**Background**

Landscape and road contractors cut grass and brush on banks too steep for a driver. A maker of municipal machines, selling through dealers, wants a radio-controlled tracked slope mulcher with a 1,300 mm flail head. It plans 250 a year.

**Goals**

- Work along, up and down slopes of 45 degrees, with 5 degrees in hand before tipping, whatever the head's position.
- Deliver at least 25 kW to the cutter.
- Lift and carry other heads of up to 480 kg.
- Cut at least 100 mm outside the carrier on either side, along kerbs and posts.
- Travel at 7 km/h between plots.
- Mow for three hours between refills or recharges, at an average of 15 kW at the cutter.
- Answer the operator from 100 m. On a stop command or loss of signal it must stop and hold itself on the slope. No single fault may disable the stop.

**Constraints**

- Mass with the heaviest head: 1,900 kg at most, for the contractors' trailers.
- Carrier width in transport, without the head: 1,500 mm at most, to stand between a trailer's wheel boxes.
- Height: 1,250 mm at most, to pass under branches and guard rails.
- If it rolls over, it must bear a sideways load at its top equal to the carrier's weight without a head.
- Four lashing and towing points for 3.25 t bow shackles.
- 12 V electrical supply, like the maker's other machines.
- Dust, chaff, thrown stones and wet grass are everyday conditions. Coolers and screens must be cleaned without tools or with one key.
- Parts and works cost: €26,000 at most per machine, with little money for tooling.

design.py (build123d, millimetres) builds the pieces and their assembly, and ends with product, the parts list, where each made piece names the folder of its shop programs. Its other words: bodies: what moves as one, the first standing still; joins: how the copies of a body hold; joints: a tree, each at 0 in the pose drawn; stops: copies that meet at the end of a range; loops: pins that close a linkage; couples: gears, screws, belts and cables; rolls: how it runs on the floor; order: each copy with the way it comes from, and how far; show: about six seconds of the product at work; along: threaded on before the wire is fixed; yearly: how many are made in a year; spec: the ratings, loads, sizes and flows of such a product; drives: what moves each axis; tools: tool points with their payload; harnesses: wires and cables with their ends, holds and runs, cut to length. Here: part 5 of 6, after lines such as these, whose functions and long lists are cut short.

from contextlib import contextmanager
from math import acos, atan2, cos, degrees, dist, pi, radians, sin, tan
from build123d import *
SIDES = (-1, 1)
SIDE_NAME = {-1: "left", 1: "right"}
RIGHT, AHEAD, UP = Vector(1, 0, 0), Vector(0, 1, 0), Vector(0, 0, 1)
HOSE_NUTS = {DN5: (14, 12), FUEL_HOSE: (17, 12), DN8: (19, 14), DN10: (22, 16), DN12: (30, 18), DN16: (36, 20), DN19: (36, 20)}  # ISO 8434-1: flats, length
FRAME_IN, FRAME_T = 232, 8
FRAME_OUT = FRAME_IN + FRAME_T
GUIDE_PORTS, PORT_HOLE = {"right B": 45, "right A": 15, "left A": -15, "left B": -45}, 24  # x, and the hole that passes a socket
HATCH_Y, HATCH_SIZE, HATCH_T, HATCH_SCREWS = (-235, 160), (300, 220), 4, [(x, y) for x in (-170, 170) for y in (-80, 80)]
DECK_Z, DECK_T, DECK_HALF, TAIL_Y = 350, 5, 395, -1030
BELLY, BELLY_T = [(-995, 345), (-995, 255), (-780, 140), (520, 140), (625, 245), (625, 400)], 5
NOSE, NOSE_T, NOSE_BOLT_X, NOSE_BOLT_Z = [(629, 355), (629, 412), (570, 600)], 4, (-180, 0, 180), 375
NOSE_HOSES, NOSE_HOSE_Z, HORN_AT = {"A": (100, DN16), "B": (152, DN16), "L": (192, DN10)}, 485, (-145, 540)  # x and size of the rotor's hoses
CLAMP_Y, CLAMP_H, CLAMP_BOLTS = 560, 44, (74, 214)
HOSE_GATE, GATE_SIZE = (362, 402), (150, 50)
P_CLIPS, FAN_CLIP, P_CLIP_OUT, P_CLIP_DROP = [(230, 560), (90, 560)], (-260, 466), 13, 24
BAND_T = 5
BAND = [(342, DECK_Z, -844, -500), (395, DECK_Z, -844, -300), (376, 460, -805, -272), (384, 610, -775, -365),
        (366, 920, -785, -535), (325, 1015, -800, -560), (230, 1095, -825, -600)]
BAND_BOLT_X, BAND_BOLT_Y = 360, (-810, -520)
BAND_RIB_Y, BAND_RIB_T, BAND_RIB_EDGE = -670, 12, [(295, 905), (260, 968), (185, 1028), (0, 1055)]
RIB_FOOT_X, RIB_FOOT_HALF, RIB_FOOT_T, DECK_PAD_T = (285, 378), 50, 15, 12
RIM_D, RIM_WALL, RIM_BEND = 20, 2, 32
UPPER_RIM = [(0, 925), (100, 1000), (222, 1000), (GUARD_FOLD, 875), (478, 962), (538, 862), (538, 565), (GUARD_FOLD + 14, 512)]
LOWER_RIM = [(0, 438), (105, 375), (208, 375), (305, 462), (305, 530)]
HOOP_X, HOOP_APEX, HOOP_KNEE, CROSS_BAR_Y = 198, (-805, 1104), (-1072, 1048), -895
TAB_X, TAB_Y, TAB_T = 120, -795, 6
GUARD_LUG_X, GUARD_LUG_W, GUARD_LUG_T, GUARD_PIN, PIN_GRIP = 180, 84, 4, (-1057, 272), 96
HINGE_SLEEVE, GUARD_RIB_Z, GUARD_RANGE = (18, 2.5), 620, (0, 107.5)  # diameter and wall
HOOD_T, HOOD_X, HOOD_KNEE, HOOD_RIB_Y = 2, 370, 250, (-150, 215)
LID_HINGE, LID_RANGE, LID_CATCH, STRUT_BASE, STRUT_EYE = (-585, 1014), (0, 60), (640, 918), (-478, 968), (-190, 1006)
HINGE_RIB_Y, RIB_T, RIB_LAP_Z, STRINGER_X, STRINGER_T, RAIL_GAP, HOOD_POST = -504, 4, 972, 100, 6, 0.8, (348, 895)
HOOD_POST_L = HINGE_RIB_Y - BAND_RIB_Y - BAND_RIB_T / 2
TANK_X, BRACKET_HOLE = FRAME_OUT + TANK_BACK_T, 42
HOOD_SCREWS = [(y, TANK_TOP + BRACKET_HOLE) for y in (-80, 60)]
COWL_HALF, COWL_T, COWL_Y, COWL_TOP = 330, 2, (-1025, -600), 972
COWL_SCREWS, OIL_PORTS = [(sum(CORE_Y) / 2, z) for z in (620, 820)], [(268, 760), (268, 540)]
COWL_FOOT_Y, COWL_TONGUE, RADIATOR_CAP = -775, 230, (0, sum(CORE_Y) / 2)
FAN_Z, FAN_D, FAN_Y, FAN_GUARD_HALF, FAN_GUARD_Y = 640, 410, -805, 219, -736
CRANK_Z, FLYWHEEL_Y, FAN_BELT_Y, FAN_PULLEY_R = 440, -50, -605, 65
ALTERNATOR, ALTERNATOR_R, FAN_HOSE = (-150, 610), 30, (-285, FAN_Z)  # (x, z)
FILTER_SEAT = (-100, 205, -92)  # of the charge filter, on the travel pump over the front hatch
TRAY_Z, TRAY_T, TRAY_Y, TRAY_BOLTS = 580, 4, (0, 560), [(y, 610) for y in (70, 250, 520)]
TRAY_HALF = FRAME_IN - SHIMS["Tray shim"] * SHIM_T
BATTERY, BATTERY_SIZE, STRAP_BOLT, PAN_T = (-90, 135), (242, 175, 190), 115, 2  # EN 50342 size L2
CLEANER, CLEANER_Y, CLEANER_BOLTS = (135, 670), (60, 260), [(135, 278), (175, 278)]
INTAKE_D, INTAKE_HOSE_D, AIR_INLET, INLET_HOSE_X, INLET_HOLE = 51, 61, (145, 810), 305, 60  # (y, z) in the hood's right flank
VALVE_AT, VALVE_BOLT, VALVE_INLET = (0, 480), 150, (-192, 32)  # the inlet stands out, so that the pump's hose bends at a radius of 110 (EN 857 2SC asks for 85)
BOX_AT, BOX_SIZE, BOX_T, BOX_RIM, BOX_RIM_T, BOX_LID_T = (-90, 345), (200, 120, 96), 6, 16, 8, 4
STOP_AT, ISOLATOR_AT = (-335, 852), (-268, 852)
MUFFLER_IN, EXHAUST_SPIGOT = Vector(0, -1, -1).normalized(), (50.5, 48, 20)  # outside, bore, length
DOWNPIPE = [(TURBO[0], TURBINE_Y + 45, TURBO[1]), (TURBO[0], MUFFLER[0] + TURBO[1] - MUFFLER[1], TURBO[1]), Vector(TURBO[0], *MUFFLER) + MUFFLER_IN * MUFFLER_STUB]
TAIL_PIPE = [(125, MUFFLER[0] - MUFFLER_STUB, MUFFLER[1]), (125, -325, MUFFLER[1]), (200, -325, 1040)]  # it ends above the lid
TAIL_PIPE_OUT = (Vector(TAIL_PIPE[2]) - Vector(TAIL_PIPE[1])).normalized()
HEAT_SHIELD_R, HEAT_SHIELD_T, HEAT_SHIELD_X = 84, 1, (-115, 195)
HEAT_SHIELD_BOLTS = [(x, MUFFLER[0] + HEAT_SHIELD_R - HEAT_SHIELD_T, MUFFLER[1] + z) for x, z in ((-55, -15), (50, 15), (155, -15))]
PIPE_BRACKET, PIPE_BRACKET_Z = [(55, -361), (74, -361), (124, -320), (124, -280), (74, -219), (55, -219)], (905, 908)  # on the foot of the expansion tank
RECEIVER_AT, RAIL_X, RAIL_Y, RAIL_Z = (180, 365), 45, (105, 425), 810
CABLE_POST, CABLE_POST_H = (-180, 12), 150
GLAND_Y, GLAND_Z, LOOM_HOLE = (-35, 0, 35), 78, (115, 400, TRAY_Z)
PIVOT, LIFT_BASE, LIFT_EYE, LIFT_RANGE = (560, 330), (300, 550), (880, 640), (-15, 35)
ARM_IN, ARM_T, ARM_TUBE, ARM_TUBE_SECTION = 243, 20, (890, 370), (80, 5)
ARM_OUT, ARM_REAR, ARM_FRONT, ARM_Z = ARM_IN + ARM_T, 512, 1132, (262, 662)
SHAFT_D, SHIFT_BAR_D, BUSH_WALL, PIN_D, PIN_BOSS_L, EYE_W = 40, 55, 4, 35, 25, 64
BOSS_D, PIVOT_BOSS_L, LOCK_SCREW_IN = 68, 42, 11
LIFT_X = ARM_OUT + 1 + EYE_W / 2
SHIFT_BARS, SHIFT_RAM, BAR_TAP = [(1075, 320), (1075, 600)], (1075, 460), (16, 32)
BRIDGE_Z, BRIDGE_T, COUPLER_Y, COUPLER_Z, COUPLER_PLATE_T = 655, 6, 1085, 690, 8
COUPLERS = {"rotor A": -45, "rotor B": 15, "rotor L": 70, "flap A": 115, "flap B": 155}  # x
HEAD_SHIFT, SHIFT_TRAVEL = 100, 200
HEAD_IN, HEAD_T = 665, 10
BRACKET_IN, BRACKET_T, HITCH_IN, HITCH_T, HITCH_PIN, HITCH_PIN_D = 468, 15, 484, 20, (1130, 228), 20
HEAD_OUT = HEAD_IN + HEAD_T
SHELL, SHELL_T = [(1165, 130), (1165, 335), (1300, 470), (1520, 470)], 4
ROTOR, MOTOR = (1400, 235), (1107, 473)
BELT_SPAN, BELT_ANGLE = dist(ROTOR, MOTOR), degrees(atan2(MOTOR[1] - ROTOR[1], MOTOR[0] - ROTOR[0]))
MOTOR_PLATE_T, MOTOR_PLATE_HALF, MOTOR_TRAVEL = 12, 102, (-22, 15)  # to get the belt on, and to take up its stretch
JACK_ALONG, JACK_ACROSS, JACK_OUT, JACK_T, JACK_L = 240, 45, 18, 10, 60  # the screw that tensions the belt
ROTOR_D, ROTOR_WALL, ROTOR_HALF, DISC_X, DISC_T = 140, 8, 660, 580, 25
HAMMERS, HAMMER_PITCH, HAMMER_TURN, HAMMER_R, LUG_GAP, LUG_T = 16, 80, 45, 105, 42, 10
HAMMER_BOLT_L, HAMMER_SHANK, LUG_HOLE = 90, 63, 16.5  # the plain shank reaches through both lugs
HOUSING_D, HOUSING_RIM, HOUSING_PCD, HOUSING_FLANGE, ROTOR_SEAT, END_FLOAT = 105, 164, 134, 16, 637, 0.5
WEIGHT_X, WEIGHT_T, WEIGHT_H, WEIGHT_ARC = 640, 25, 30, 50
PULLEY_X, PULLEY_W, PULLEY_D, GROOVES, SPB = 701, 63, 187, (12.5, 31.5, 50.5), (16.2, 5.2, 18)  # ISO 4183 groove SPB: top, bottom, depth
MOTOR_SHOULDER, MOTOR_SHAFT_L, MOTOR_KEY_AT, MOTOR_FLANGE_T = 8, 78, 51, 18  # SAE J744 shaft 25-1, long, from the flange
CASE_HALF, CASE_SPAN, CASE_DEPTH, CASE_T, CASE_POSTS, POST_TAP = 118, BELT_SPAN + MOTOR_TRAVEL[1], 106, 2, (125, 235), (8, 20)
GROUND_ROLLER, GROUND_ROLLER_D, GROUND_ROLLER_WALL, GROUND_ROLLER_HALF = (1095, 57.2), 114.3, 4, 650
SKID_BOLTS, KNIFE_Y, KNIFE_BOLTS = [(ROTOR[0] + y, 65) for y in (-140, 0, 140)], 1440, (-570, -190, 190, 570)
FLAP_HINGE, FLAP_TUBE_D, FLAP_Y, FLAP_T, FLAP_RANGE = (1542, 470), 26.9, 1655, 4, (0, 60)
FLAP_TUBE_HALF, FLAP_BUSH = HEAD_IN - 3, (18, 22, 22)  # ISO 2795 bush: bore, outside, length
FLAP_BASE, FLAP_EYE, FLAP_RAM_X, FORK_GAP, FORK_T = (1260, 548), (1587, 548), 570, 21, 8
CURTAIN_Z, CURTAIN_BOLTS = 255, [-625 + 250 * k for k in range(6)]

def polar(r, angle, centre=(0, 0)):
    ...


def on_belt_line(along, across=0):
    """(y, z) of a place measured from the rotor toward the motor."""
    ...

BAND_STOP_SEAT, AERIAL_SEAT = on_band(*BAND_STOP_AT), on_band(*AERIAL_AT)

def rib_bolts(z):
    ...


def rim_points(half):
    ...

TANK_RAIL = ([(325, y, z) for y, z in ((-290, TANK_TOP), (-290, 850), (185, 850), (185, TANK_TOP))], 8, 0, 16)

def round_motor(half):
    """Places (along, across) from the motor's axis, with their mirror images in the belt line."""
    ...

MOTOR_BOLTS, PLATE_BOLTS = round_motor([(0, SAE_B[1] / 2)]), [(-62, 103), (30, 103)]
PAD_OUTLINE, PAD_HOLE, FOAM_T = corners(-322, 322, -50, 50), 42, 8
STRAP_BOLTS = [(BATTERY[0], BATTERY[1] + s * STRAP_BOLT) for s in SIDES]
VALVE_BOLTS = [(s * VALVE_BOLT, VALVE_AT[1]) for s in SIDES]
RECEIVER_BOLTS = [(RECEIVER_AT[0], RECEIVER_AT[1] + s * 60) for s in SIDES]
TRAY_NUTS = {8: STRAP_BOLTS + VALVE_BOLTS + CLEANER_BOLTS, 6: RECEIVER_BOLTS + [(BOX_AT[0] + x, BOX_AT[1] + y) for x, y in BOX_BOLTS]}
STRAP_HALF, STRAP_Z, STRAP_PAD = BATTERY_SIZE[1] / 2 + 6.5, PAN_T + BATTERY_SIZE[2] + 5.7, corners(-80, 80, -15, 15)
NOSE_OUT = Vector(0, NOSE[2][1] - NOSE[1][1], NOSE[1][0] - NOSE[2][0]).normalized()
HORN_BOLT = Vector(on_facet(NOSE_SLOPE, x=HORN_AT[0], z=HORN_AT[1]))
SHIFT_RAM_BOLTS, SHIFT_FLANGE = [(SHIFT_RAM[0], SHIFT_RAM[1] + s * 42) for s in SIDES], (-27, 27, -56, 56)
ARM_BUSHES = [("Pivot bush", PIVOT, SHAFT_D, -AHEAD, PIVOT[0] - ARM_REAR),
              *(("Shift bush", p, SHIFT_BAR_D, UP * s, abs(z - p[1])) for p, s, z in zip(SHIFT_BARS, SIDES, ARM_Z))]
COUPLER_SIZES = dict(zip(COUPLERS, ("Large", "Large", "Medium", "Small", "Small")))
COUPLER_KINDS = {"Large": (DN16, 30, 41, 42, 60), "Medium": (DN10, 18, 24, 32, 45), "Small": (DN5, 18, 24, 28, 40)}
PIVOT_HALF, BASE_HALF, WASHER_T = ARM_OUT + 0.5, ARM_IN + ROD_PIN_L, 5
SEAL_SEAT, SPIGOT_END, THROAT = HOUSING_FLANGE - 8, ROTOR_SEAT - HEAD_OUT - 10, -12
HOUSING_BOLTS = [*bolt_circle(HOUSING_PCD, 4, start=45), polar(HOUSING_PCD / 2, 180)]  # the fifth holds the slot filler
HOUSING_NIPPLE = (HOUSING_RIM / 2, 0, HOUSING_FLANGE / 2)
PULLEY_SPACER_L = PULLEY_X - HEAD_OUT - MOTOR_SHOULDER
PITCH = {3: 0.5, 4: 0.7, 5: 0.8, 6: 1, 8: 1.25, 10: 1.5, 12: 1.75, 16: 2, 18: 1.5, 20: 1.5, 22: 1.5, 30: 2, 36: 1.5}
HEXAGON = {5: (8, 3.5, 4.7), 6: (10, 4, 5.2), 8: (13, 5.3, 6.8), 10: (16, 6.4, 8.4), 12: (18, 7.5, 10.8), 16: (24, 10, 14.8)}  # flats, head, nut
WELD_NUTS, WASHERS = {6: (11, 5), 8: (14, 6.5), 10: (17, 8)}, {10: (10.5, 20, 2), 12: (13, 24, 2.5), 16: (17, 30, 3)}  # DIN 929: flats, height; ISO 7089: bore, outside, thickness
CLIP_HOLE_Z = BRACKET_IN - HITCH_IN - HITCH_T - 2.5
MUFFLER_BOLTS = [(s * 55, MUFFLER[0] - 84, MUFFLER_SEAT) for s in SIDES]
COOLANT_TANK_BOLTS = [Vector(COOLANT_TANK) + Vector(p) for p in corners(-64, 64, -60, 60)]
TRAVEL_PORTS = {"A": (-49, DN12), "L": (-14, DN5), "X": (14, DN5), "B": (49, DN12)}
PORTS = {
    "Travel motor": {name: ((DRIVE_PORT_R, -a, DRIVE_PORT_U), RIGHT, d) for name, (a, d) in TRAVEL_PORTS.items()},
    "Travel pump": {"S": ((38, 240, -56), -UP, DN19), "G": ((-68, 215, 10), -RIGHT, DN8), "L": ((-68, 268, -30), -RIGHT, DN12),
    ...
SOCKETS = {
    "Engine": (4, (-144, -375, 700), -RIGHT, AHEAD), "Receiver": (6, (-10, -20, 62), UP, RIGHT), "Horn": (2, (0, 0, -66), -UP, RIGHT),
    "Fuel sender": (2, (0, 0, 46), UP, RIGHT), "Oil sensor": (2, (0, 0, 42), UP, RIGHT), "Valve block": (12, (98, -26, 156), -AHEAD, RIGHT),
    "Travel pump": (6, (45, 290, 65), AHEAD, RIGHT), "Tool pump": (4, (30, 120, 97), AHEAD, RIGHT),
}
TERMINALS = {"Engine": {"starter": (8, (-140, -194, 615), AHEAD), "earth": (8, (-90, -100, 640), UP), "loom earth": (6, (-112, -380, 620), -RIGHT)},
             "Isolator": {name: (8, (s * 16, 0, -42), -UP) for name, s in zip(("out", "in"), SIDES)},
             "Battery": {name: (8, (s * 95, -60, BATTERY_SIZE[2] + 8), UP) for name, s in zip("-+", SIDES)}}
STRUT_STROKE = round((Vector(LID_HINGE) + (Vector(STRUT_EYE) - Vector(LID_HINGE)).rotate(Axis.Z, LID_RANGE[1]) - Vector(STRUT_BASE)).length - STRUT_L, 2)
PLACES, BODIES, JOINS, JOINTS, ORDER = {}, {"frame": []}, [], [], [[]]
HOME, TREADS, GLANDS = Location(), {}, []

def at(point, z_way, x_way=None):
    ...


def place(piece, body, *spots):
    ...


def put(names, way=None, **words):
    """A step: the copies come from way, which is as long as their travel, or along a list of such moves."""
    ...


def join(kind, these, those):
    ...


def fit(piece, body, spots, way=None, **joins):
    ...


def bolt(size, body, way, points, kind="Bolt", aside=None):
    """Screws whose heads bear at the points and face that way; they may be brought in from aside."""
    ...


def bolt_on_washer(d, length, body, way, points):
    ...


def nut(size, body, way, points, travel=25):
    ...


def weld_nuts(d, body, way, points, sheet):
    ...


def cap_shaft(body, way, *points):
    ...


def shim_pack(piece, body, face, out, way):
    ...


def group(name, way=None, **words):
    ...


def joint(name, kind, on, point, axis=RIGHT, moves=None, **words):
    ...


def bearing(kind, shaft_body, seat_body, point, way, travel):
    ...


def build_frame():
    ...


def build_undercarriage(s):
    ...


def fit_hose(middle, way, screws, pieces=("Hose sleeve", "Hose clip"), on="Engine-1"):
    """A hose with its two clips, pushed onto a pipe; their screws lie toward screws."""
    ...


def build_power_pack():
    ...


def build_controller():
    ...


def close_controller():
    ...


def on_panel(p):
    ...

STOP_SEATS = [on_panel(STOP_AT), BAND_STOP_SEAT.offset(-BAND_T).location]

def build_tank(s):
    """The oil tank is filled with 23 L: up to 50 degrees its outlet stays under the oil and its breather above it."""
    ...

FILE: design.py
def build_equipment():
    fit("Cylinder shaft", "frame", at((0, *LIFT_BASE), RIGHT), RIGHT * 600)
    fit("Hose clamp", "frame", Pos(0, CLAMP_Y, NOSE_HOSE_Z), UP * 50)
    bolt("M8x55", "frame", UP, [(x, CLAMP_Y, NOSE_HOSE_Z + CLAMP_H / 2) for x in CLAMP_BOLTS])
    with group("tray", [UP * 70, AHEAD * 600]):
        tray = fit("Equipment tray", "frame", HOME)
        for d, places in TRAY_NUTS.items():
            weld_nuts(d, "frame", -UP, [(*p, TRAY_Z - TRAY_T) for p in places], tray)
        fit("Battery pan", "frame", Pos(*BATTERY, TRAY_Z), UP * 60, weld=tray)
        fit("Loom rail", "frame", HOME, UP * 60, weld=tray)
        fit("Cable post", "frame", Pos(*CABLE_POST, TRAY_Z + CABLE_POST_H / 2), UP * 60, weld=tray)
        fit("Hose grommet", "frame", Pos(LOOM_HOLE), UP * 12, snap=tray)
    for s in SIDES:
        shim_pack("Tray shim", "frame", RIGHT * s * FRAME_IN, RIGHT * -s, UP * 50)
        bolt("M6x12", "frame", RIGHT * -s, [(s * (TRAY_HALF - TRAY_T), *p) for p in TRAY_BOLTS])
    for s in SIDES:
        build_tank(s)
    duct = ("Intake hose", "Large hose clip")
    intake = fit_hose((CLEANER[0], -15, CLEANER[1]), AHEAD * 50, RIGHT, duct)
    cleaner, = fit("Air cleaner", "frame", HOME, [UP * 2, AHEAD * 40, UP * 260], press=[intake])
    bolt("M8x20", "frame", UP, [(*p, TRAY_Z + 6) for p in CLEANER_BOLTS])
    fit_hose((INLET_HOSE_X, *AIR_INLET), RIGHT * 40, -AHEAD, duct, cleaner)
    build_controller()
    fit("Receiver", "frame", Pos(*RECEIVER_AT, TRAY_Z), UP * 240)
    bolt("M6x16", "frame", UP, [(*p, TRAY_Z + 6) for p in RECEIVER_BOLTS])
    fit("Valve block", "frame", Pos(*VALVE_AT, TRAY_Z), UP * 240)
    bolt("M8x20", "frame", UP, [(*p, TRAY_Z + 6) for p in VALVE_BOLTS])
    close_controller()
    battery = at((*BATTERY, TRAY_Z + PAN_T), UP, -RIGHT)  # its poles are on the side away from the silencer
    fit("Battery", "frame", battery, UP * 300)
    with group("battery strap", UP * 300):
        strap = fit("Battery strap", "frame", Pos(*BATTERY, TRAY_Z))
        fit("Battery pad", "frame", at((*BATTERY, TRAY_Z + STRAP_Z - FOAM_T), UP, AHEAD), UP * -200, glue=strap)
    bolt("M8x16", "frame", UP, [(*p, TRAY_Z + 3) for p in STRAP_BOLTS])
    pole = (battery * Pos(TERMINALS["Battery"]["+"][1])).position
    fit("Fuse box", "frame", at(pole, UP, -RIGHT), UP * 60)
    nut("M8", "frame", UP, [pole + UP * 3], 40)
    clamp = fit("Exhaust clamp", "frame", at(DOWNPIPE[-1], MUFFLER_IN, RIGHT), MUFFLER_IN * -30, clamp=["Engine-1"])
    with group("silencer", [MUFFLER_IN * -45, UP * 200]):
        muffler = fit("Muffler", "frame", HOME, clamp=clamp)
        fit("Heat shield", "frame", HOME, AHEAD * 110)
        fit("Exhaust bolt", "frame", [at(Vector(p) + AHEAD * HEAT_SHIELD_T, AHEAD) for p in HEAT_SHIELD_BOLTS], AHEAD * 18)
    fit("Exhaust bolt", "frame", [Pos(Vector(p) + UP * 6) for p in MUFFLER_BOLTS], UP * 18)
    clamp = fit("Exhaust clamp", "frame", at(TAIL_PIPE[0], AHEAD, UP), AHEAD * -50, clamp=muffler)
    with group("tail pipe", AHEAD * -30):
        pipe = fit("Tail pipe", "frame", HOME, clamp=clamp)
        fit("Pipe bracket", "frame", HOME, RIGHT * -40, weld=pipe)
        lagging = put(place("Pipe lagging", "frame", HOME), in_place="wound")
        join("press", lagging, pipe)  # by the clip at each end
        for point, way in ((Vector(TAIL_PIPE[0]) - AHEAD * 27, AHEAD), (Vector(TAIL_PIPE[2]) - TAIL_PIPE_OUT * 20, TAIL_PIPE_OUT)):
            fit("Large hose clip", "frame", at(point, way, way.cross(UP)), way * 40, clamp=lagging)
    fit("Exhaust bolt", "frame", [Pos(p.X, p.Y, PIPE_BRACKET_Z[1]) for p in COOLANT_TANK_BOLTS[1:3]], UP * 18)
    with group("nose cover", AHEAD * 90):
        cover = fit("Nose cover", "frame", HOME)
        fit("Horn", "frame", at(HORN_BOLT - NOSE_OUT * NOSE_T, NOSE_OUT), NOSE_OUT * -20)
        bolt("M8x12", "frame", NOSE_OUT, [HORN_BOLT])
    bolt("M8x16", "frame", AHEAD, [(x, NOSE[0][0], NOSE_BOLT_Z) for x in NOSE_BOLT_X])


LOOPS, COUPLED = [], {}


def fit_ram(piece, name, on, moves, x, base, eye, way, stroke):
    """A cylinder between two pins: its barrel swings, its rod slides and closes the loop."""
    line = Vector(0, eye[0] - base[0], eye[1] - base[1]).normalized()
    barrel = joint(f"{name} barrel", "hinge", on, (x, *base))
    rod = joint(f"{name} rod", "slide", barrel, (x, *eye), line, range=stroke)
    LOOPS.append({"between": [rod, moves], "at": [x, *eye], "axis": [1, 0, 0]})
    put(place(f"{piece} barrel", barrel, at((x, *base), line, RIGHT)) + place(f"{piece} rod", rod, at((x, *eye), line, RIGHT)), way)


def build_lift():
    arm = joint("lift", "hinge", "frame", (0, *PIVOT), moves="arm", range=LIFT_RANGE)
    joint("side shift", "slide", arm, (0, *SHIFT_BARS[0]), moves="head", range=(-SHIFT_TRAVEL - HEAD_SHIFT, SHIFT_TRAVEL - HEAD_SHIFT))
    with group("lift arm", AHEAD * 400):
        tube = fit("Arm tube", arm, Pos(0, *ARM_TUBE))
        plates = {s: fit("Arm plate", arm, Pos(s * (ARM_IN + ARM_T / 2), 0, 0), RIGHT * s * 30, weld=tube) for s in SIDES}
        bridge = fit("Arm bridge", arm, HOME, UP * 90, weld=plates[-1] + plates[1])
        fit("Coupler plate", arm, HOME, UP * 30, weld=bridge)
        for s in SIDES:
            boss = fit("Pin boss", arm, at((s * ARM_IN, *LIFT_EYE), RIGHT * -s), RIGHT * s * -20, weld=plates[s])
            for piece, centre, _, way, edge in ARM_BUSHES:
                fit(piece, arm, at((s * ARM_IN, *centre), RIGHT * s, way), RIGHT * s * -25, press=plates[s])
                fit("Grease nipple", arm, at(Vector(s * (ARM_IN + ARM_T / 2), *centre) + way * edge, way), way * 12)
            fit("Rod pin", arm, at((s * ARM_IN, *LIFT_EYE), RIGHT * s), RIGHT * s * -115, press=plates[s] + boss)
        put(place("Shift barrel", arm, Pos(0, *SHIFT_RAM)) + place("Shift rod", "head", Pos(HEAD_SHIFT + HITCH_IN, *SHIFT_RAM)), AHEAD * 100)
        shim_pack("Barrel shim", arm, Vector(-ARM_IN, *SHIFT_RAM), RIGHT, AHEAD * 100)
        for s in SIDES:
            bolt("M10x40", arm, RIGHT * s, [(s * ARM_OUT, *p) for p in SHIFT_RAM_BOLTS])
    fit("Pivot shaft", "frame", at((0, *PIVOT), RIGHT), RIGHT * 540)
    for s in SIDES:
        cap_shaft("frame", RIGHT * s, (s * PIVOT_HALF, *PIVOT))
        fit("Set screw M10x16", "frame", at((s * (FRAME_OUT - PIVOT_BOSS_L + LOCK_SCREW_IN), PIVOT[0] - SHAFT_D / 2 - 16, PIVOT[1]), -AHEAD), [AHEAD * -20, Vector(-80 * s, -260, -50)])
        fit("Set screw M10x16", "frame", Pos(s * (PIVOT_HALF - LOCK_SCREW_IN), LIFT_BASE[0], LIFT_BASE[1] + PIN_D / 2 + 16), UP * 20)
        fit_ram("Lift", f"{SIDE_NAME[s]} lift", "frame", arm, s * LIFT_X, LIFT_BASE, LIFT_EYE, RIGHT * s * 70, (-182, 64))
        cap_shaft("frame", RIGHT * s, (s * BASE_HALF, *LIFT_BASE))
        cap_shaft(arm, RIGHT * s, (s * BASE_HALF, *LIFT_EYE))
    fit("Shift bar", "head", [at(on_head(0, p), RIGHT) for p in SHIFT_BARS], RIGHT * 700)
    for s in SIDES:
        fit("Hitch cheek", "head", Pos(on_head(s * (HITCH_IN + HITCH_T / 2))), RIGHT * s * 20)
        bolt("M16x45", "head", RIGHT * s, [on_head(s * (HITCH_IN + HITCH_T), p) for p in SHIFT_BARS])
    bolt("M12x40", "head", RIGHT, [on_head(HITCH_IN + HITCH_T, SHIFT_RAM)])
    for line, x in COUPLERS.items():
        size, seat = COUPLER_SIZES[line], at((x, COUPLER_Y + COUPLER_PLATE_T, COUPLER_Z), AHEAD, UP)
        COUPLED[line], = fit(f"{size} coupler", arm, seat, AHEAD * 50)
        fit(f"Bulkhead nut M{COUPLER_KINDS[size][1]}", arm, at((x, COUPLER_Y, COUPLER_Z), -AHEAD, UP), AHEAD * -40)


def on_head(x, place_yz=(0, 0)):
    return Vector(HEAD_SHIFT + x, *place_yz)


def hammer_angle(k):
    """Neighbours stand opposite, and the second half mirrors the first in the axis: forces and couples both cancel."""
    return HAMMER_TURN * (k // 2 % 4) + 180 * ((k + 2 * k // HAMMERS) % 2)


def build_rotor():
    rotor = joint("rotor", "hinge", "head", on_head(0, ROTOR))
    stations = [Pos(on_head((k - (HAMMERS - 1) / 2) * HAMMER_PITCH, ROTOR)) * Rot(hammer_angle(k), 0, 0) for k in range(HAMMERS)]
    with group("rotor", UP * -420):  # welded between centres; too long for the lathe, it is then ground between them
        tube = fit("Rotor tube", rotor, at(on_head(0, ROTOR), RIGHT))
        for station in stations:
            fit("Rotor lug", rotor, [station * Pos(s * (LUG_GAP + LUG_T) / 2, 0, 0) for s in SIDES], station.y_axis.direction * 80, weld=tube)
        for s, name in zip(SIDES, ("Drive stub", "Idle stub")):
            with group(name.lower(), RIGHT * s * 100):
                stub = fit(name, rotor, at(on_head(s * ROTOR_SEAT, ROTOR), RIGHT * s, UP))
                fit("Rotor disc", rotor, at(on_head(s * DISC_X, ROTOR), RIGHT * s), RIGHT * s * -40, weld=stub + tube)
        for s, k in zip(SIDES, (0, HAMMERS - 1)):
            for turn in (90, 270):
                spot = Pos(on_head(s * WEIGHT_X, ROTOR)) * Rot(hammer_angle(k) + turn, 0, 0)
                fit("Balance weight", rotor, spot, spot.y_axis.direction * 30, weld=tube)
        for k, station in enumerate(stations):
            pivot, way = (station * Pos(0, HAMMER_R, 0)).position, RIGHT * (1 if k < HAMMERS / 2 else -1)  # the bolts draw out toward the middle
            hammer = joint(f"hammer {k + 1}", "hinge", rotor, pivot, slack=True, holds_by="load")
            with group(f"hammer {k + 1}", station.y_axis.direction * 60):
                fit("Hammer", hammer, station * Pos(0, HAMMER_R, 0))
                fit("Hammer sleeve", rotor, at(pivot, way), way * 45)
            fork = way * (LUG_GAP / 2 + LUG_T)
            fit("Hammer bolt", rotor, at(pivot + fork, way), way * (HAMMER_BOLT_L + 2))
            fit("Washer M16", rotor, at(pivot - fork, -way), way * -30)
            nut("M16", rotor, -way, [pivot - fork - way * WASHERS[16][2]], 30)


def build_head():
    """It hangs on the hitch frame; with two pins drawn and five couplers parted, the arm sinks 5 degrees out of its hooks and the carrier backs away."""
    with group("flail head", [UP * 42, AHEAD * 200]):
        shell = fit("Head shell", "head", Pos(on_head(0)))
        sides = {s: fit(f"{SIDE_NAME[s].title()} head side", "head", Pos(on_head(s * (HEAD_IN + HEAD_T / 2))), RIGHT * s * 20, weld=shell) for s in SIDES}
        fit("Head bracket", "head", [Pos(on_head(s * (BRACKET_IN + BRACKET_T / 2))) for s in SIDES], (UP - AHEAD) * 150, weld=shell)
        for s in SIDES:
            fit("Flap anchor", "head", Pos(on_head(FLAP_RAM_X + s * (FORK_GAP + FORK_T) / 2)), (UP - AHEAD) * 150, weld=shell)
        fit("Case post", "head", [at(on_head(-HEAD_OUT, on_belt_line(a)), -RIGHT) for a in CASE_POSTS], RIGHT * -20, weld=sides[-1])
        along = Vector(0, *polar(1, BELT_ANGLE))
        jack = lambda a, out=0: at(on_head(-HEAD_OUT - out, on_belt_line(a, JACK_ACROSS)), along, -RIGHT)
        fit("Jack lug", "head", jack(JACK_ALONG), RIGHT * -20, weld=sides[-1])
        fit("Counter knife", "head", Pos(on_head(0, (KNIFE_Y, SHELL[-1][1] - SHELL_T))), UP * -450)
        bolt("M12x16", "head", UP, [on_head(x, (KNIFE_Y, SHELL[-1][1])) for x in KNIFE_BOLTS])
        build_rotor()
        for s, kind in zip(SIDES, ("Drive", "Idle")):
            out = RIGHT * s
            seat = at(on_head(s * HEAD_OUT, ROTOR), out, UP)
            if s > 0:
                fit("Housing shim", "head", seat, out * 10)
            with group(f"{kind.lower()} bearing", out * 145):
                housing = fit(f"{kind} housing", "head", seat)
                inner, outer = bearing("Rotor", "rotor", "head", on_head(s * ROTOR_SEAT, ROTOR), out, -40)
                fit("Inner seal", "head", seat * Pos(0, 0, SPIGOT_END + 1), out * -15, press=housing)
                fit("Long nipple" if s < 0 else "Grease nipple", "head", at((seat * Pos(HOUSING_NIPPLE)).position, UP, AHEAD), UP * 12)
            join("press", inner, [f"{kind} stub-1"])
            if s < 0:
                join("press", housing, outer)
            fit("Shaft seal" if s < 0 else "Sealing cap", "head", seat * Pos(0, 0, SEAL_SEAT), out * 90, press=housing)
            fit("Slot filler", "head", Pos(on_head(s * (HEAD_IN + HEAD_T / 2))), UP * -160)
            bolt("M10x25", "head", out, [(seat * Pos(*p, HOUSING_FLANGE)).position for p in HOUSING_BOLTS])
            with group(f"{SIDE_NAME[s]} skid", UP * -130):
                web = fit("Skid web", "head", Pos(on_head(s * (HEAD_OUT + HEAD_T / 2))))
                fit("Skid sole", "head", Pos(on_head(s * (HEAD_OUT + 26))), UP * -130, weld=web)
            bolt("M10x20", "head", out, [on_head(s * (HEAD_OUT + HEAD_T), p) for p in SKID_BOLTS])
        shaft = joint("motor pulley", "hinge", "head", on_head(-PULLEY_X, MOTOR))
        flange, pad = at(on_head(-HEAD_OUT, MOTOR), -RIGHT, along), BELT_SPAN - MOTOR_PLATE_HALF
        with group("rotor drive", [RIGHT * -30, along.rotate(Axis.X, 90) * 26, RIGHT * -170]):
            slider = fit("Motor plate", "head", Pos(on_head(-HEAD_OUT)))
            fit("Jack pad", "head", jack(pad), RIGHT * -20, weld=slider)
            put(place("Rotor motor", "head", flange) + place("Rotor motor shaft", shaft, at(flange.position, -RIGHT, UP)), RIGHT * 100)
            bolt_on_washer(12, 35, "head", RIGHT, [on_head(MOTOR_FLANGE_T - HEAD_OUT, p) for p in MOTOR_BOLTS])
        bolt_on_washer(10, 25, "head", RIGHT, [on_head(-HEAD_IN, p) for p in round_motor(PLATE_BOLTS)])
        with group("jack screw", along * -40):
            fit(f"Bolt M10x{JACK_L}", "head", jack(pad - JACK_L, JACK_OUT) * Rot(180, 0, 0))
            fit("Nut M10", "head", jack(JACK_ALONG - HEXAGON[10][2], JACK_OUT), along * 50)
        fit("Pulley spacer", shaft, at(on_head(PULLEY_SPACER_L / 2 - PULLEY_X, MOTOR), -RIGHT), RIGHT * -75)
        for kind, body, centre, key in (("Rotor", "rotor", ROTOR, PULLEY_X + PULLEY_W / 2), ("Motor", shaft, MOTOR, HEAD_OUT + MOTOR_KEY_AT)):
            fit(f"{kind} key", body, at(on_head(-key, centre), -RIGHT, UP), UP * 15)
            fit(f"{kind} pulley", body, at(on_head(-PULLEY_X, centre), -RIGHT, UP), RIGHT * -70)
        cap_shaft("rotor", -RIGHT, on_head(-PULLEY_X - PULLEY_W, ROTOR))
        fit("End washer", shaft, at(on_head(-PULLEY_X - PULLEY_W, MOTOR), -RIGHT), RIGHT * -10)
        bolt_on_washer(10, 35, shaft, -RIGHT, [on_head(-PULLEY_X - PULLEY_W - WASHER_T, MOTOR)])
        put(place("Rotor belt", "head", Pos(on_head(-PULLEY_X - PULLEY_W))), in_place="wound")  # laid in its grooves with the motor slid back
        with group("belt case", RIGHT * -110):
            face = fit("Case face", "head", Pos(on_head(-HEAD_OUT - CASE_DEPTH)))
            middle = Pos(0, *on_belt_line(CASE_SPAN / 2))
            for turn in (0, 180):
                fit("Case wall", "head", Pos(on_head(-HEAD_OUT)) * middle * Rot(turn, 0, 0) * middle.inverse(), RIGHT * 105, weld=face)
        bolt("M8x16", "head", -RIGHT, [on_head(-HEAD_OUT - CASE_DEPTH - CASE_T, on_belt_line(a)) for a in CASE_POSTS], "Screw")
        roller = joint("ground roller", "hinge", "head", on_head(0, GROUND_ROLLER))
        with group("ground roller", UP * -130):
            tube = fit("Roller tube", roller, at(on_head(0, GROUND_ROLLER), RIGHT))
            ends = {s: fit("Roller end", roller, at(on_head(s * GROUND_ROLLER_HALF, GROUND_ROLLER), RIGHT * s), RIGHT * s * 30, weld=tube) for s in SIDES}
            for s in SIDES:
                _, outer = bearing("Wheel", "head", roller, on_head(s * (GROUND_ROLLER_HALF - 18), GROUND_ROLLER), RIGHT * s, 25)
                join("press", outer, ends[s])
                fit("Roller pin", "head", at(on_head(s * GROUND_ROLLER_HALF, GROUND_ROLLER), RIGHT * s), RIGHT * s * 25)
        for s in SIDES:
            shim_pack("Roller shim", "head", on_head(s * HEAD_IN, GROUND_ROLLER), RIGHT * -s, AHEAD * -90)
            bolt("M12x30", "head", RIGHT * s, [on_head(s * HEAD_OUT, GROUND_ROLLER)])
        flap = joint("flap", "hinge", "head", on_head(0, FLAP_HINGE), range=FLAP_RANGE)
        with group("flap", AHEAD * 160):
            plate = fit("Flap", flap, Pos(on_head(0)))
            knuckle = fit("Flap tube", flap, at(on_head(0, FLAP_HINGE), RIGHT), (UP - AHEAD) * 20, weld=plate)
            for s in SIDES:
                fit("Flap lever", flap, Pos(on_head(FLAP_RAM_X + s * (FORK_GAP + FORK_T) / 2)), (UP + AHEAD) * 90, weld=plate)
            fit("Curtain", flap, Pos(on_head(0, (FLAP_Y, CURTAIN_Z))), AHEAD * 15)
            fit("Curtain strip", flap, Pos(on_head(0, (FLAP_Y + 6, CURTAIN_Z))), AHEAD * 15)
            bolt("M8x25", flap, AHEAD, [on_head(x, (FLAP_Y + 10, CURTAIN_Z)) for x in CURTAIN_BOLTS])
            nut("M8", flap, -AHEAD, [on_head(x, (FLAP_Y - FLAP_T, CURTAIN_Z)) for x in CURTAIN_BOLTS], 15)
            for s in SIDES:
                fit("Flap bush", flap, at(on_head(s * FLAP_TUBE_HALF, FLAP_HINGE), RIGHT * s), RIGHT * s * 25, press=knuckle)
            fit("Hinge rod", "head", at(on_head(0, FLAP_HINGE), RIGHT), RIGHT * 1340)
        for s in SIDES:
            bolt("M10x25", "head", RIGHT * s, [on_head(s * HEAD_OUT, FLAP_HINGE)])
        forks = {"head": FLAP_BASE, flap: FLAP_EYE}
        with group("flap cylinder", UP * 120):
            fit_ram("Flap", "flap", "head", flap, HEAD_SHIFT + FLAP_RAM_X, FLAP_BASE, FLAP_EYE, None, (-93, 3))
            for body, pin in forks.items():
                fit("Eye sleeve", body, at(on_head(FLAP_RAM_X, pin), RIGHT), RIGHT * 40)
        for body, pin in forks.items():
            bolt("M10x50", body, RIGHT, [on_head(FLAP_RAM_X + FORK_GAP / 2 + FORK_T, pin)])
            nut("M10", body, -RIGHT, [on_head(FLAP_RAM_X - FORK_GAP / 2 - FORK_T, pin)])
    for s in SIDES:
        seat = at(on_head(s * (HITCH_IN + HITCH_T), HITCH_PIN), RIGHT * s, -AHEAD)
        loose = joint(f"{SIDE_NAME[s]} hitch pin", "hinge", "head", seat.position, slack=True, holds_by="hand")
        pin = fit("Hitch pin", loose, seat, [RIGHT * s * 60, AHEAD * -170])
        fit("Spring cotter", loose, seat * Pos(0, 0, CLIP_HOLE_Z), AHEAD * -45, clamp=pin)


def fit_rim(piece, half, panel):
    points = rim_points(half)
    with group(piece.lower(), AHEAD * -240):
        rim = fit(piece, "guard", HOME, weld=panel)
        for end, before in (points[:2], points[:-3:-1]):
            fit("Rim cap", "guard", at(end, end - before), (end - before).normalized() * 10, weld=rim)
    return rim


def build_band_fittings():
    seat, out = STOP_SEATS[1], Plane(STOP_SEATS[1]).z_dir
    fit("Stop button", "frame", seat, [out * -75, UP * 350])
    fit("Switch nut", "frame", seat * Pos(0, 0, BAND_T), out * 20)
    seat, out = AERIAL_SEAT.location, AERIAL_SEAT.z_dir
    fit("Aerial", "frame", seat, out * 20)
    fit("Bulkhead nut M18", "frame", seat * Pos(0, 0, -BAND_T) * Rot(180, 0, 0), [out * -15, AHEAD * 120, UP * 150])


def build_hood():
    """The sides stay on the machine. With its star knob out, the lid rises on a gas spring over dipstick, air cleaner and battery."""
    face, rail_x = STRINGER_X + STRINGER_T / 2, STRINGER_X - STRINGER_T - RAIL_GAP
    seat, turns = (STRINGER_T, *LID_CATCH), 14 * 360
    knob = joint("lid knob", "screw", "frame", seat, pitch=PITCH[8], range=(0, turns), comes_out=True)
    joint("lid", "hinge", "frame", (0, *LID_HINGE), range=LID_RANGE, after={knob: turns}, holds_by=["Star knob-1", "Lid lug-1"])
    with group("hood", [UP * 12, AHEAD * 30, UP * 420]):
        ribs = [*fit("Rear hood rib", "frame", HOME)]
        sides = [fit(f"{SIDE_NAME[s].title()} hood side", "frame", HOME, RIGHT * s * 160, weld=ribs)[0] for s in SIDES]
        for name in ("Front hood rib", "Hinge rib"):
            ribs += fit(name, "frame", HOME, UP * -400, weld=sides)
        nose = fit("Hood nose", "frame", HOME, UP * -200, weld=sides)
        fit("Catch tab", "frame", Pos(-STRINGER_T / 2, 0, 0), AHEAD * 60, weld=nose)
        fit("Hood stringer", "frame", [Pos(s * STRINGER_X, 0, 0) for s in SIDES], UP * 80, weld=ribs[::2])
        with group("lid", UP * 80):
            lid = fit("Hood lid", "lid", HOME)
            fit("Lid rail", "lid", [Pos(s * rail_x, 0, 0) for s in SIDES], UP * -40, weld=lid)
            fit("Lid lug", "lid", Pos(STRINGER_T / 2, 0, 0), UP * -40, weld=lid)
        for s in SIDES:
            fit("Hinge screw", "frame", at((s * (face - STRINGER_T), *LID_HINGE), RIGHT * -s), [RIGHT * s * -25, UP * -100])
        with group("gas spring", [RIGHT * 16, UP * -400]):
            fit_ram("Strut", "strut", "frame", "lid", face + 10, STRUT_BASE, STRUT_EYE, None, (-10, STRUT_STROKE))
            for body, pin in (("frame", STRUT_BASE), ("lid", STRUT_EYE)):
                fit("Strut screw", body, at((face, *pin), RIGHT), RIGHT * 40)
            fit("Nut M8", "lid", at((face, *STRUT_EYE), -RIGHT), RIGHT * -15)
    for s in SIDES:
        bolt("M8x16", "frame", AHEAD, [(s * HOOD_POST[0], HINGE_RIB_Y + RIB_T, HOOD_POST[1])], aside=AHEAD * 60)
        bolt("M8x16", "frame", RIGHT * s, [(s * HOOD_X, *p) for p in HOOD_SCREWS], "Screw")
    fit("Star knob", knob, at(seat, RIGHT), [RIGHT * 18, AHEAD * 80 - UP * 15])


def build_bodywork():
    fit("Charge filter", "frame", at(Vector(FILTER_SEAT) + UP * CRANK_Z, -UP), UP * -240)
    fit("Belly hatch", "frame", [Pos(0, y, BELLY[2][1]) for y in HATCH_Y], UP * -20)
    bolt("M8x16", "frame", -UP, [(x, middle + y, BELLY[2][1] - HATCH_T) for middle in HATCH_Y for x, y in HATCH_SCREWS], "Screw")
    fit("Cooler cowl", "frame", HOME, UP * 640)
    for s in SIDES:
        bolt("M8x12", "frame", RIGHT * s, [(s * COWL_HALF, *p) for p in COWL_SCREWS], "Screw")
        bolt("M8x16", "frame", RIGHT * s, [(s * COWL_HALF, COWL_FOOT_Y, DECK_Z + BRACKET_HOLE)])
    feet = [(s * BAND_BOLT_X, y) for s in SIDES for y in BAND_BOLT_Y]
    with group("roll band", [UP * 2, AHEAD * 50, UP * 450, RIGHT * -8, UP * 210]):
        band, ribs = fit("Roll band", "frame", HOME), []
        for s in SIDES:
            plate = fit("Rib foot", "frame", at((0, BAND_RIB_Y, DECK_Z + BAND_T), UP, RIGHT * s), RIGHT * s * -110, weld=band)
            ribs += fit("Band rib", "frame", at((0, BAND_RIB_Y, 0), UP, RIGHT * s), AHEAD * -200, weld=band + plate + ribs)
            fit("Hood post", "frame", at((s * HOOD_POST[0], HINGE_RIB_Y - HOOD_POST_L / 2, HOOD_POST[1]), AHEAD), AHEAD * 30, weld=ribs[-1:])
        for foot in feet:
            weld_nuts(10, "frame", UP, [(*foot, DECK_Z + BAND_T)], band)
        weld_nuts(8, "frame", -UP, [(s * TAB_X, TAB_Y, BAND[-1][1] - BAND_T) for s in SIDES], band)
    bolt("M10x20", "frame", -UP, [(*p, DECK_Z - DECK_T) for p in feet])
    bolt("M12x40", "frame", -UP, rib_bolts(DECK_Z - DECK_T - DECK_PAD_T))
    build_band_fittings()
    build_hood()
    inlet = at((HOOD_X, *AIR_INLET), RIGHT, -UP)
    fit("Intake grommet", "frame", inlet, RIGHT * 12, snap=["Right hood side-1"])
    fit("Intake cowl", "frame", inlet * Pos(0, 0, 3), RIGHT * 55, press=["Intake hose-2"])
    for knob in STOP_SEATS:
        fit("Stop knob", "frame", knob, Plane(knob).z_dir * 50)
    fit("Isolator key", "frame", on_panel(ISOLATOR_AT), RIGHT * -50)

def build_guard():
    """With its two screws out of the roll band it tips back, for cleaning the coolers."""
    top, lug = BAND[-1][1], lambda s, k: Vector(s * GUARD_LUG_X + k * GUARD_LUG_W / 2, *GUARD_PIN)
    fit("Hinge sleeve", "guard", [at(lug(s, 0), RIGHT) for s in SIDES], RIGHT * 80)
    with group("rear guard", AHEAD * -340):
        panel = fit("Guard panel", "guard", HOME)
        upper, lower = fit_rim("Upper rim", UPPER_RIM, panel), fit_rim("Lower rim", LOWER_RIM, panel)
        hoops = [fit(f"{SIDE_NAME[s].title()} hoop", "guard", HOME, UP * 60, weld=upper)[0] for s in SIDES]
        bar = fit("Cross bar", "guard", at((0, CROSS_BAR_Y, top - RIM_D / 2), RIGHT), UP * 50, weld=hoops)
        tabs = fit("Guard tab", "guard", [Pos(s * TAB_X, TAB_Y, top) for s in SIDES], UP * 30, weld=bar)
        fit("Guard lug", "guard", [Pos(s * GUARD_LUG_X, 0, 0) for s in SIDES], UP * -30, weld=lower + panel)
    with group("guard pin", RIGHT * -110):
        pin = fit("Guard pin", "guard", Pos(lug(-1, 0)))
        fit("Washer M12", "guard", at(lug(-1, -1) - UP * 0.49, -RIGHT), RIGHT * 110, weld=pin)
    bolt("M12x100", "guard", RIGHT, [lug(1, 1)])
    undone = {f"{side} guard screw": 24 * 360 for side in SIDE_NAME.values()}
    for s, (name, turn) in zip(SIDES, undone.items()):
        nut("M12", "guard", RIGHT * -s, [lug(s, -s)], 20)
        seat = (s * TAB_X, TAB_Y, top + TAB_T)
        screw = bolt("M8x20", joint(name, "screw", "frame", seat, UP, pitch=PITCH[8], range=(0, turn), comes_out=True), UP, [seat], "Screw")
    joint("guard", "hinge", "frame", (0, *GUARD_PIN), range=GUARD_RANGE, after=undone, holds_by=[*screw, tabs[1]])


build_frame()
build_power_pack()
build_equipment()
build_lift()
for s in SIDES:
    build_undercarriage(s)
build_head()
build_bodywork()
build_guard()


# ---------------------------------------------------------------- Hoses and wiring
# Oil: the travel pump's charge pump (36 L/min) and the gear pump (14 L/min) draw from the tank. All the charge oil passes the charge filter before it reaches the three
#   closed circuits that drive the tracks and the rotor. Their case and flushing oil leaves by the tool pump, runs through the cooler and enters the tank behind the baffle.
#   The rotor motor's case drains straight to the tank. The gear pump feeds the valve block, whose return runs through the return filter. Its flow regulators are set,
#   for piston side and rod side, to 14 and 11 L/min (lift), 6 and 3.7 (shift), 2.9 and 2 (flap), 7 and 5.3 (widening), and the compensator spills the rest at the load's
#   pressure. The counterbalance valves keep a sinking load from running ahead of its oil. The hoses' crimp sleeves aren't drawn
# Coolant: the front of the cylinder head and the top of the radiator vent into the expansion tank, which feeds the water pump's inlet. Its three pipes end at the middle
#   of its floor, so that they stay under the coolant on every slope and the air stays in the tank.
# Heat: all of the exhaust lies on the right, with a shield between silencer and tray. Battery cables and loom pass on the left, and the fuel hoses below them.
# Rails: BAT, 12 to 14.4 V from the 60 Ah battery and the alternator, through the 300 A fuse on the plus pole to the starter and the engine's own fused loom (25 mm2);
#   +12V, 15 A at most, through the 20 A fuse beside it to the controller's J1 (AWG12); AUX, 0.5 A, from there through a 1.5 A fuse to the receiver; +5V, 0.1 A, from
#   the board's regulator; VSW, from +12V through two 30 A relays in series to the coil drivers. The isolator lies in the battery's earth lead.
# Stop: two channels, each through a safety contact of the receiver and a contact of both buttons. RUN (from AUX) feeds the engine's run input and one relay,
#   HOLD (to earth) the other. Either cuts pumps and valves, and the springs close the track brakes. The controller reads both, and both relays, before it starts.
# Travel pump (4 coils and the brake release), tool pump (2 and the fan's valve), valve block (11) and horn take 1.8 A each at 14.4 V from a high-side switch, through J3
#   and the valve loom; four switches share a current monitor and an 8 A fuse (5.4 A at most). Receiver and engine controller (CAN, each with its terminator),
#   stop buttons, fuel sender and oil sensor (analogue inputs) reach J2 through the main loom.

COILS = {"Valve block": ["LIFT_UP", "LIFT_DOWN", "FLOAT", "SHIFT_L", "SHIFT_R", "FLAP_UP", "FLAP_DOWN", "LEFT_OUT", "LEFT_IN", "RIGHT_OUT", "RIGHT_IN"],
         "Travel pump": ["LEFT_FWD", "LEFT_REV", "RIGHT_FWD", "RIGHT_REV", "BRAKES_OFF"], "Tool pump": ["ROTOR_FWD", "ROTOR_REV", "FAN_REV"], "Horn": ["HORN"]}
AT_ONCE, COIL_OHMS, CHARGING_VOLTS = dict(zip(COILS, (2, 3, 2, 1))), 8, 14.4  # the most coils that are on together
SIGNALS = {"Receiver": ["AUX", "GND", "CAN_H", "CAN_L"], "Engine": ["RUN", "GND", "CAN_H", "CAN_L"], "Fuel sender": ["FUEL", "GND"], "Oil sensor": ["OIL", "GND"]}
STOP_LINES = ["RUN", "HOLD"]
PLUGS = {"J1": ["+12V", "GND"], "J2": sum(SIGNALS.values(), []) + STOP_LINES, "J3": [net for nets in COILS.values() for net in (*nets, "GND")]}
COLOURS = {"AUX": "red", "GND": "black", "CAN_H": "yellow", "CAN_L": "green", "RUN": "violet", "HOLD": "brown"}
HARNESSES = []


def lead_end(copy, by, point, out, row=None, **words):
    """The end of a lead, given in the coordinates of the piece that it sits on."""
    piece, number = copy.rsplit("-", 1)
    plane = Plane(PLACES[piece][int(number) - 1])
    way = lambda v: list(plane.from_local_coords(v) - plane.origin)
    return {"on": copy, "by": by, "at": list(plane.from_local_coords(point)), "out": way(out), **({"row": way(row)} if row else {}), **words}


def plug(unit):
    pins, *where = SOCKETS[unit]
    return lead_end(f"{unit}-1", f"Deutsch {pins}", *where, keyed="each branch reaches only its own socket")


def eyelet(unit, name, out):
    d, seat, axis = TERMINALS[unit][name]
    return lead_end(f"{unit}-1", f"ring M{d}", seat, out, axis)


def hose(name, after, start, finish, *via, kind="hydraulic hose", cover=None, **holds):
    """A hose between two ports, each a copy and the port's name."""
    ports = [(copy, *PORTS[copy.rsplit("-", 1)[0]][port]) for copy, port in (start, finish)]
    ends = {key: lead_end(copy, "fitting", Vector(face) + out * HOSE_NUTS[d][1], out) for key, (copy, face, out, d) in zip("ab", ports)}
    HARNESSES.append({"name": name, "after": after, "ends": ends, "holds": holds, "runs": [{"via": ["a", *via, "b"], **({"cover": cover} if cover else {})}],
                      "cables": [{"kind": f"black {kind}", "finish": "black rubber", "d": ports[0][3], "from": "a", "to": "b"}]})


def battery_cable(name, net, colour, start, finish, *via, cover=None, **holds):
    HARNESSES.append({"name": name, "after": "Fuse box-1", "ends": {"a": start, "b": finish}, "holds": holds,
                      "runs": [{"via": ["a", *via, "b"], **({"cover": cover} if cover else {})}], "wires": [[net, "a.1", "b.1", f"25 mm2 {colour}", 60]]})


def signal_pins():
    return [(k, *lead) for k, lead in enumerate([(unit, pin, net) for unit, nets in SIGNALS.items() for pin, net in enumerate(nets, 1)], 1)]


def can_cable(to):
    return {"kind": "2x0.5 twisted pair cable", "d": 5, "from": "J2", "to": to,
            "cores": [[net, str(k), str(pin), COLOURS[net], 0.1] for k, unit, pin, net in signal_pins() if unit == to and "CAN" in net]}


def loom_wire(net, start, finish, amps):
    return [net, start, finish, f"{1 if amps > 5 else 0.5} mm2 {COLOURS.get(net.rstrip('12'), 'white')}", round(amps, 2)]


def stop_wires(k, net):
    """One channel, from the receiver through the right and the left button to the controller."""
    chain = [f"Receiver.{5 + k}", *(f"{side} stop.{2 * k + pin}" for side in ("right", "left") for pin in (1, 2)), f"J2.{len(signal_pins()) + 1 + k}"]
    return [loom_wire(name, *chain[2 * n:2 * n + 2], 0.2) for n, name in enumerate((net + "1", net + "2", net))]


def in_clamp(port):
    return {"by": "Hose clamp-1", "at": [NOSE_HOSES[port][0], CLAMP_Y, NOSE_HOSE_Z], "along": [0, 1, 0]}


def in_clip(copy):
    return {"by": copy, "at": lead_end(copy, None, (-P_CLIP_OUT, 0, -P_CLIP_DROP), UP)["at"], "along": [0, -1, 0]}


def in_gland(k):
    return {"by": GLANDS[k], "at": [BOX_AT[0] + BOX_SIZE[0] / 2 + 10, BOX_AT[1] + GLAND_Y[k], TRAY_Z + GLAND_Z], "along": [1, 0, 0]}


def on_rail(y):
    return {"tie": "Loom rail-1", "at": [RAIL_X + 12.5, y, RAIL_Z], "along": [0, -1, 0]}


def on_post(z):
    return {"tie": "Loom rail-1", "at": [RAIL_X + 3, RAIL_Y[0] - 12, z], "along": [0, 0, -1]}


def on_cable_post(x, y, z, along):
    return {"tie": "Cable post-1", "at": [CABLE_POST[0] + x, CABLE_POST[1] + y, z], "along": along}


def on_tank_rail(y, out, up):
    x, _, z = TANK_RAIL[0][1]
    return {"tie": "Tank rail-1", "at": [x + out, y, z + up], "along": [0, -1, 0]}


VALVES = "Valve block-1"
for n, s in enumerate(SIDES, 1):
    side, far = SIDE_NAME[s], dict(zip("AB", "AB"[::s]))
    for port, (a, _) in TRAVEL_PORTS.items():
        hose(f"{side} travel {port}", f"@{side} undercarriage", ("Travel pump-1", f"{side} {port}"), (f"Travel motor-{n}", far.get(port, port)),
             970 + a, [s * 236, HOSE_GATE[0] + a, HOSE_GATE[1]], [s * (415 + 0.6 * a), 212, 404 - a / 3], [s * (468 + a / 3), 10, 420 - 0.8 * a])
    for k, port in enumerate("AB"):
        hose(f"{side} lift {port}", f"Lift barrel-{n}", (VALVES, f"{side} lift {port}"), (f"Lift barrel-{n}", far[port]), 280 + 55 * k, [s * (255 + 25 * k), 415 + 20 * k, 720 + 5 * k])
for k, (port, start) in enumerate({"A": ("Tool pump-1", "A"), "B": ("Tool pump-1", "B"), "L": ("Port elbow-2", "in")}.items()):
    coupled = COUPLED[f"rotor {port}"]
    hose(f"rotor {port}", "Bulkhead nut M18-3", start, (coupled, "in"), (436, 436, 540)[k], "nose", 602 - 4 * k, nose=in_clamp(port))
    hose(f"head rotor {port}", "Spring cotter-2", (coupled, "out"), ("Rotor motor-1", port), 1010 + 80 * k, [-240, 1470 + 35 * k, 620], cover="spiral")
for k, port in enumerate("AB"):
    coupled = COUPLED[f"flap {port}"]
    hose(f"flap {port}", "Bulkhead nut M18-3", (VALVES, f"flap {port}"), (coupled, "in"), 630, [100 + 35 * k, 780, 800])
    hose(f"head flap {port}", "Spring cotter-2", (coupled, "out"), ("Flap barrel-1", port), 880 - 25 * k, [400, 1370 - 70 * k, 800], cover="spiral")
    hose(f"shift {port}", "Pivot shaft-1", (VALVES, f"shift {port}"), ("Shift barrel-1", port), 628, [-105 + 30 * k, 760, 480])
for k, (port, x) in enumerate(GUIDE_PORTS.items()):
    front, on, rear = ((f"Port stud-{n * len(GUIDE_PORTS) + k + 1}", "out") for n in range(3))
    hose(f"front widening {port}", VALVES, (VALVES, port), front, 475 - 8 * k, [-50 - 18 * k, 462, 470], [-55 - 18 * k, 495, 330], [x - 35, 515, 240])
    hose(f"rear widening {port}", "Port plug-1", on, rear, 660, [x, -30, 175])
hose("charge suction", "Suction manifold-1", ("Travel pump-1", "S"), ("Suction manifold-1", "charge"), 390, [107, 150, 232])
hose("gear suction", "Suction manifold-1", ("Gear pump-1", "S"), ("Suction manifold-1", "gear"), 475, [165, 370, 335])
hose("charge link", "@power pack", ("Travel pump-1", "G"), ("Tool pump-1", "G"), 245, [-160, 148, 450])
hose("case link", "@power pack", ("Travel pump-1", "L"), ("Tool pump-1", "L in"), 280, [-175, 188, 410])
hose("case drain", "@oil tank", ("Tool pump-1", "L"), ("Oil cooler-1", "in"), 985, [165, 22, 525], [205, -60, 560], [222, -320, 570], [222, -520, 650])
hose("cooled return", "@oil tank", ("Oil cooler-1", "out"), ("Return elbow-1", "in"), 310)
hose("pressure", VALVES, ("Gear pump-1", "P"), (VALVES, "P"), 226)
hose("return", VALVES, (VALVES, "T"), ("Return filter-1", "in"), 410, [90, 470, 505], [195, 340, 520], "front", 141, "rear", 455, [220, -14, 580], [228, 5, 700], [245, -15, 795], "tank", 283,
     front=in_clip("Pipe clip-1"), rear=in_clip("Pipe clip-2"), tank=in_clip("Pipe clip-3"))
hose("fan pitch", "@cooling pack", ("Tool pump-1", "F"), ("Fan union-1", "in"), 405, [-170, 10, 520], [-215, -110, 510], "clip", 610, [-221, -450, 575], [-255, -680, 635], "shroud", 112,
     clip=in_clip("Small pipe clip-1"), shroud={"by": "Shroud grommet-1", "at": [FAN_HOSE[0], FAN_Y + 1, FAN_HOSE[1]], "along": [0, -1, 0]})
hose("fuel feed", "Fuel cock-1", ("Engine-1", "feed"), ("Fuel cock-1", "out"), 490, [-192, -150, 545], [-190, 10, 535], kind="fuel hose")
hose("fuel return", "Fuel cock-1", ("Engine-1", "return"), ("Port elbow-1", "in"), 335, [-215, -110, 520], kind="fuel hose")
hose("head vent", "Expansion tank-1", ("Engine-1", "vent"), ("Expansion tank-1", "head"), 175, kind="coolant hose")
hose("radiator vent", "@cooling pack", ("Expansion tank-1", "radiator"), ("Radiator-1", "vent"), 155, "clip", 395, kind="coolant hose", clip=in_clip("Small pipe clip-2"))
hose("coolant fill", "@power pack", ("Expansion tank-1", "fill"), ("Engine-1", "fill"), 365, [-45, -504, 928], [-58, -582, 865], kind="coolant hose")

battery_cable("battery minus", "BAT-", "black", eyelet("Battery", "-", (RIGHT - AHEAD).normalized()), eyelet("Isolator", "in", AHEAD), 415, [-110, 255, 790], [-235, 235, 805], "front", 184, "rear", 190,
              front=in_clip("Small pipe clip-3"), rear=in_clip("Small pipe clip-4"))
battery_cable("battery earth", "GND", "black", eyelet("Isolator", "out", AHEAD), eyelet("Engine", "earth", -RIGHT), 395, [-225, -150, 790], [-200, -110, 670])
battery_cable("starter", "BAT", "red", lead_end("Fuse box-1", "screw", (-19, 35, 18), AHEAD), eyelet("Engine", "starter", UP), 201, "post", 255, [-160, -90, 680],
              cover="conduit 12", post=on_cable_post(14, 0, 722, [0, -1, -1.5]))

BOARD = "Controller board-1"  # glue-lined shrink tube closes each bundle where its gland seals on it
COIL_AMPS, SUPPLY_AMPS = CHARGING_VOLTS / COIL_OHMS, 15
HARNESSES += [
    {"name": "main loom", "after": "Receiver-1",
     "ends": {"J1": {"board": BOARD, "ref": "J1", "fitted_in_place": True}, "J2": {"board": BOARD, "ref": "J2", "fitted_in_place": True},
              **{unit: plug(unit) for unit in SIGNALS}, "earth": eyelet("Engine", "loom earth", UP),
              **{f"{side} stop": lead_end(f"Stop button-{n}", "ferrule", (0, 0, -42), -UP, AHEAD, pitch=8) for n, side in enumerate(SIDE_NAME.values(), 1)},
              "fuse": lead_end("Fuse box-1", "screw", (-60, 25, 20), -RIGHT)},
     "holds": {"g1": in_gland(0), "g2": in_gland(1), "join": {"at": [80, 325, 730], "along": [0, 0, 1]},
               "t0": on_rail(250), "t1": on_rail(205), "t2": on_rail(160), "t3": on_post(750), "t4": on_post(690), "t5": on_cable_post(0, -12, 622, [-1, 0, 1]),
               **{f"r{k}": on_tank_rail(150 - 125 * k, 7.5, 0) for k in range(4)},
               "bay": {"at": [-218, -60, 650], "along": [0, -1, 0]}, "panel": {"at": [-210, -270, 690], "along": [0, -1, 0]}},
     "runs": [*({"via": [f"J{k}", 122, f"g{k}", 118, "join"], "cover": "shrink"} for k in (1, 2)), ["join", 192, [130, 340, 770], "Receiver"],
              {"via": ["join", 127, "t0", 46, "t1", 46, "t2", 105, "t3"], "cover": "braid"}, ["r0", 250, [310, 20, 900], "Oil sensor"], ["t1", 225, [0, 150, 805], "fuse"],
              {"via": ["join", 388, [200, 290, 830], "r0", 126, "r1", 126, "r2", 126, "r3", 360, [336, -420, 815], [280, -480, 815], "right stop"], "cover": "braid"},
              {"via": ["t3", 61, "t4", 350, [45, 45, 615], [-30, 22, 605], [-140, 5, 595], "t5", 88, "bay"], "cover": "braid"}, ["bay", 320, [-230, -70, 760], [-255, -58, 890], "Fuel sender"],
              {"via": ["bay", 225, "panel"], "cover": "braid"}, ["panel", 130, "Engine"], ["panel", 175, [-160, -345, 655], "earth"],
              {"via": ["panel", 235, [-215, -325, 790], "left stop"], "cover": "braid"}],
     "wires": [["+12V", "J1.1", "fuse.1", "AWG12 red", SUPPLY_AMPS], ["GND", "J1.2", "earth.1", "AWG12 black", SUPPLY_AMPS],
               *(wire for k, net in enumerate(STOP_LINES) for wire in stop_wires(k, net)),
               *(loom_wire(net, f"J2.{k}", f"{unit}.{pin}", 0.25) for k, unit, pin, net in signal_pins() if "CAN" not in net)],
     "cables": [can_cable("Receiver"), can_cable("Engine")]},
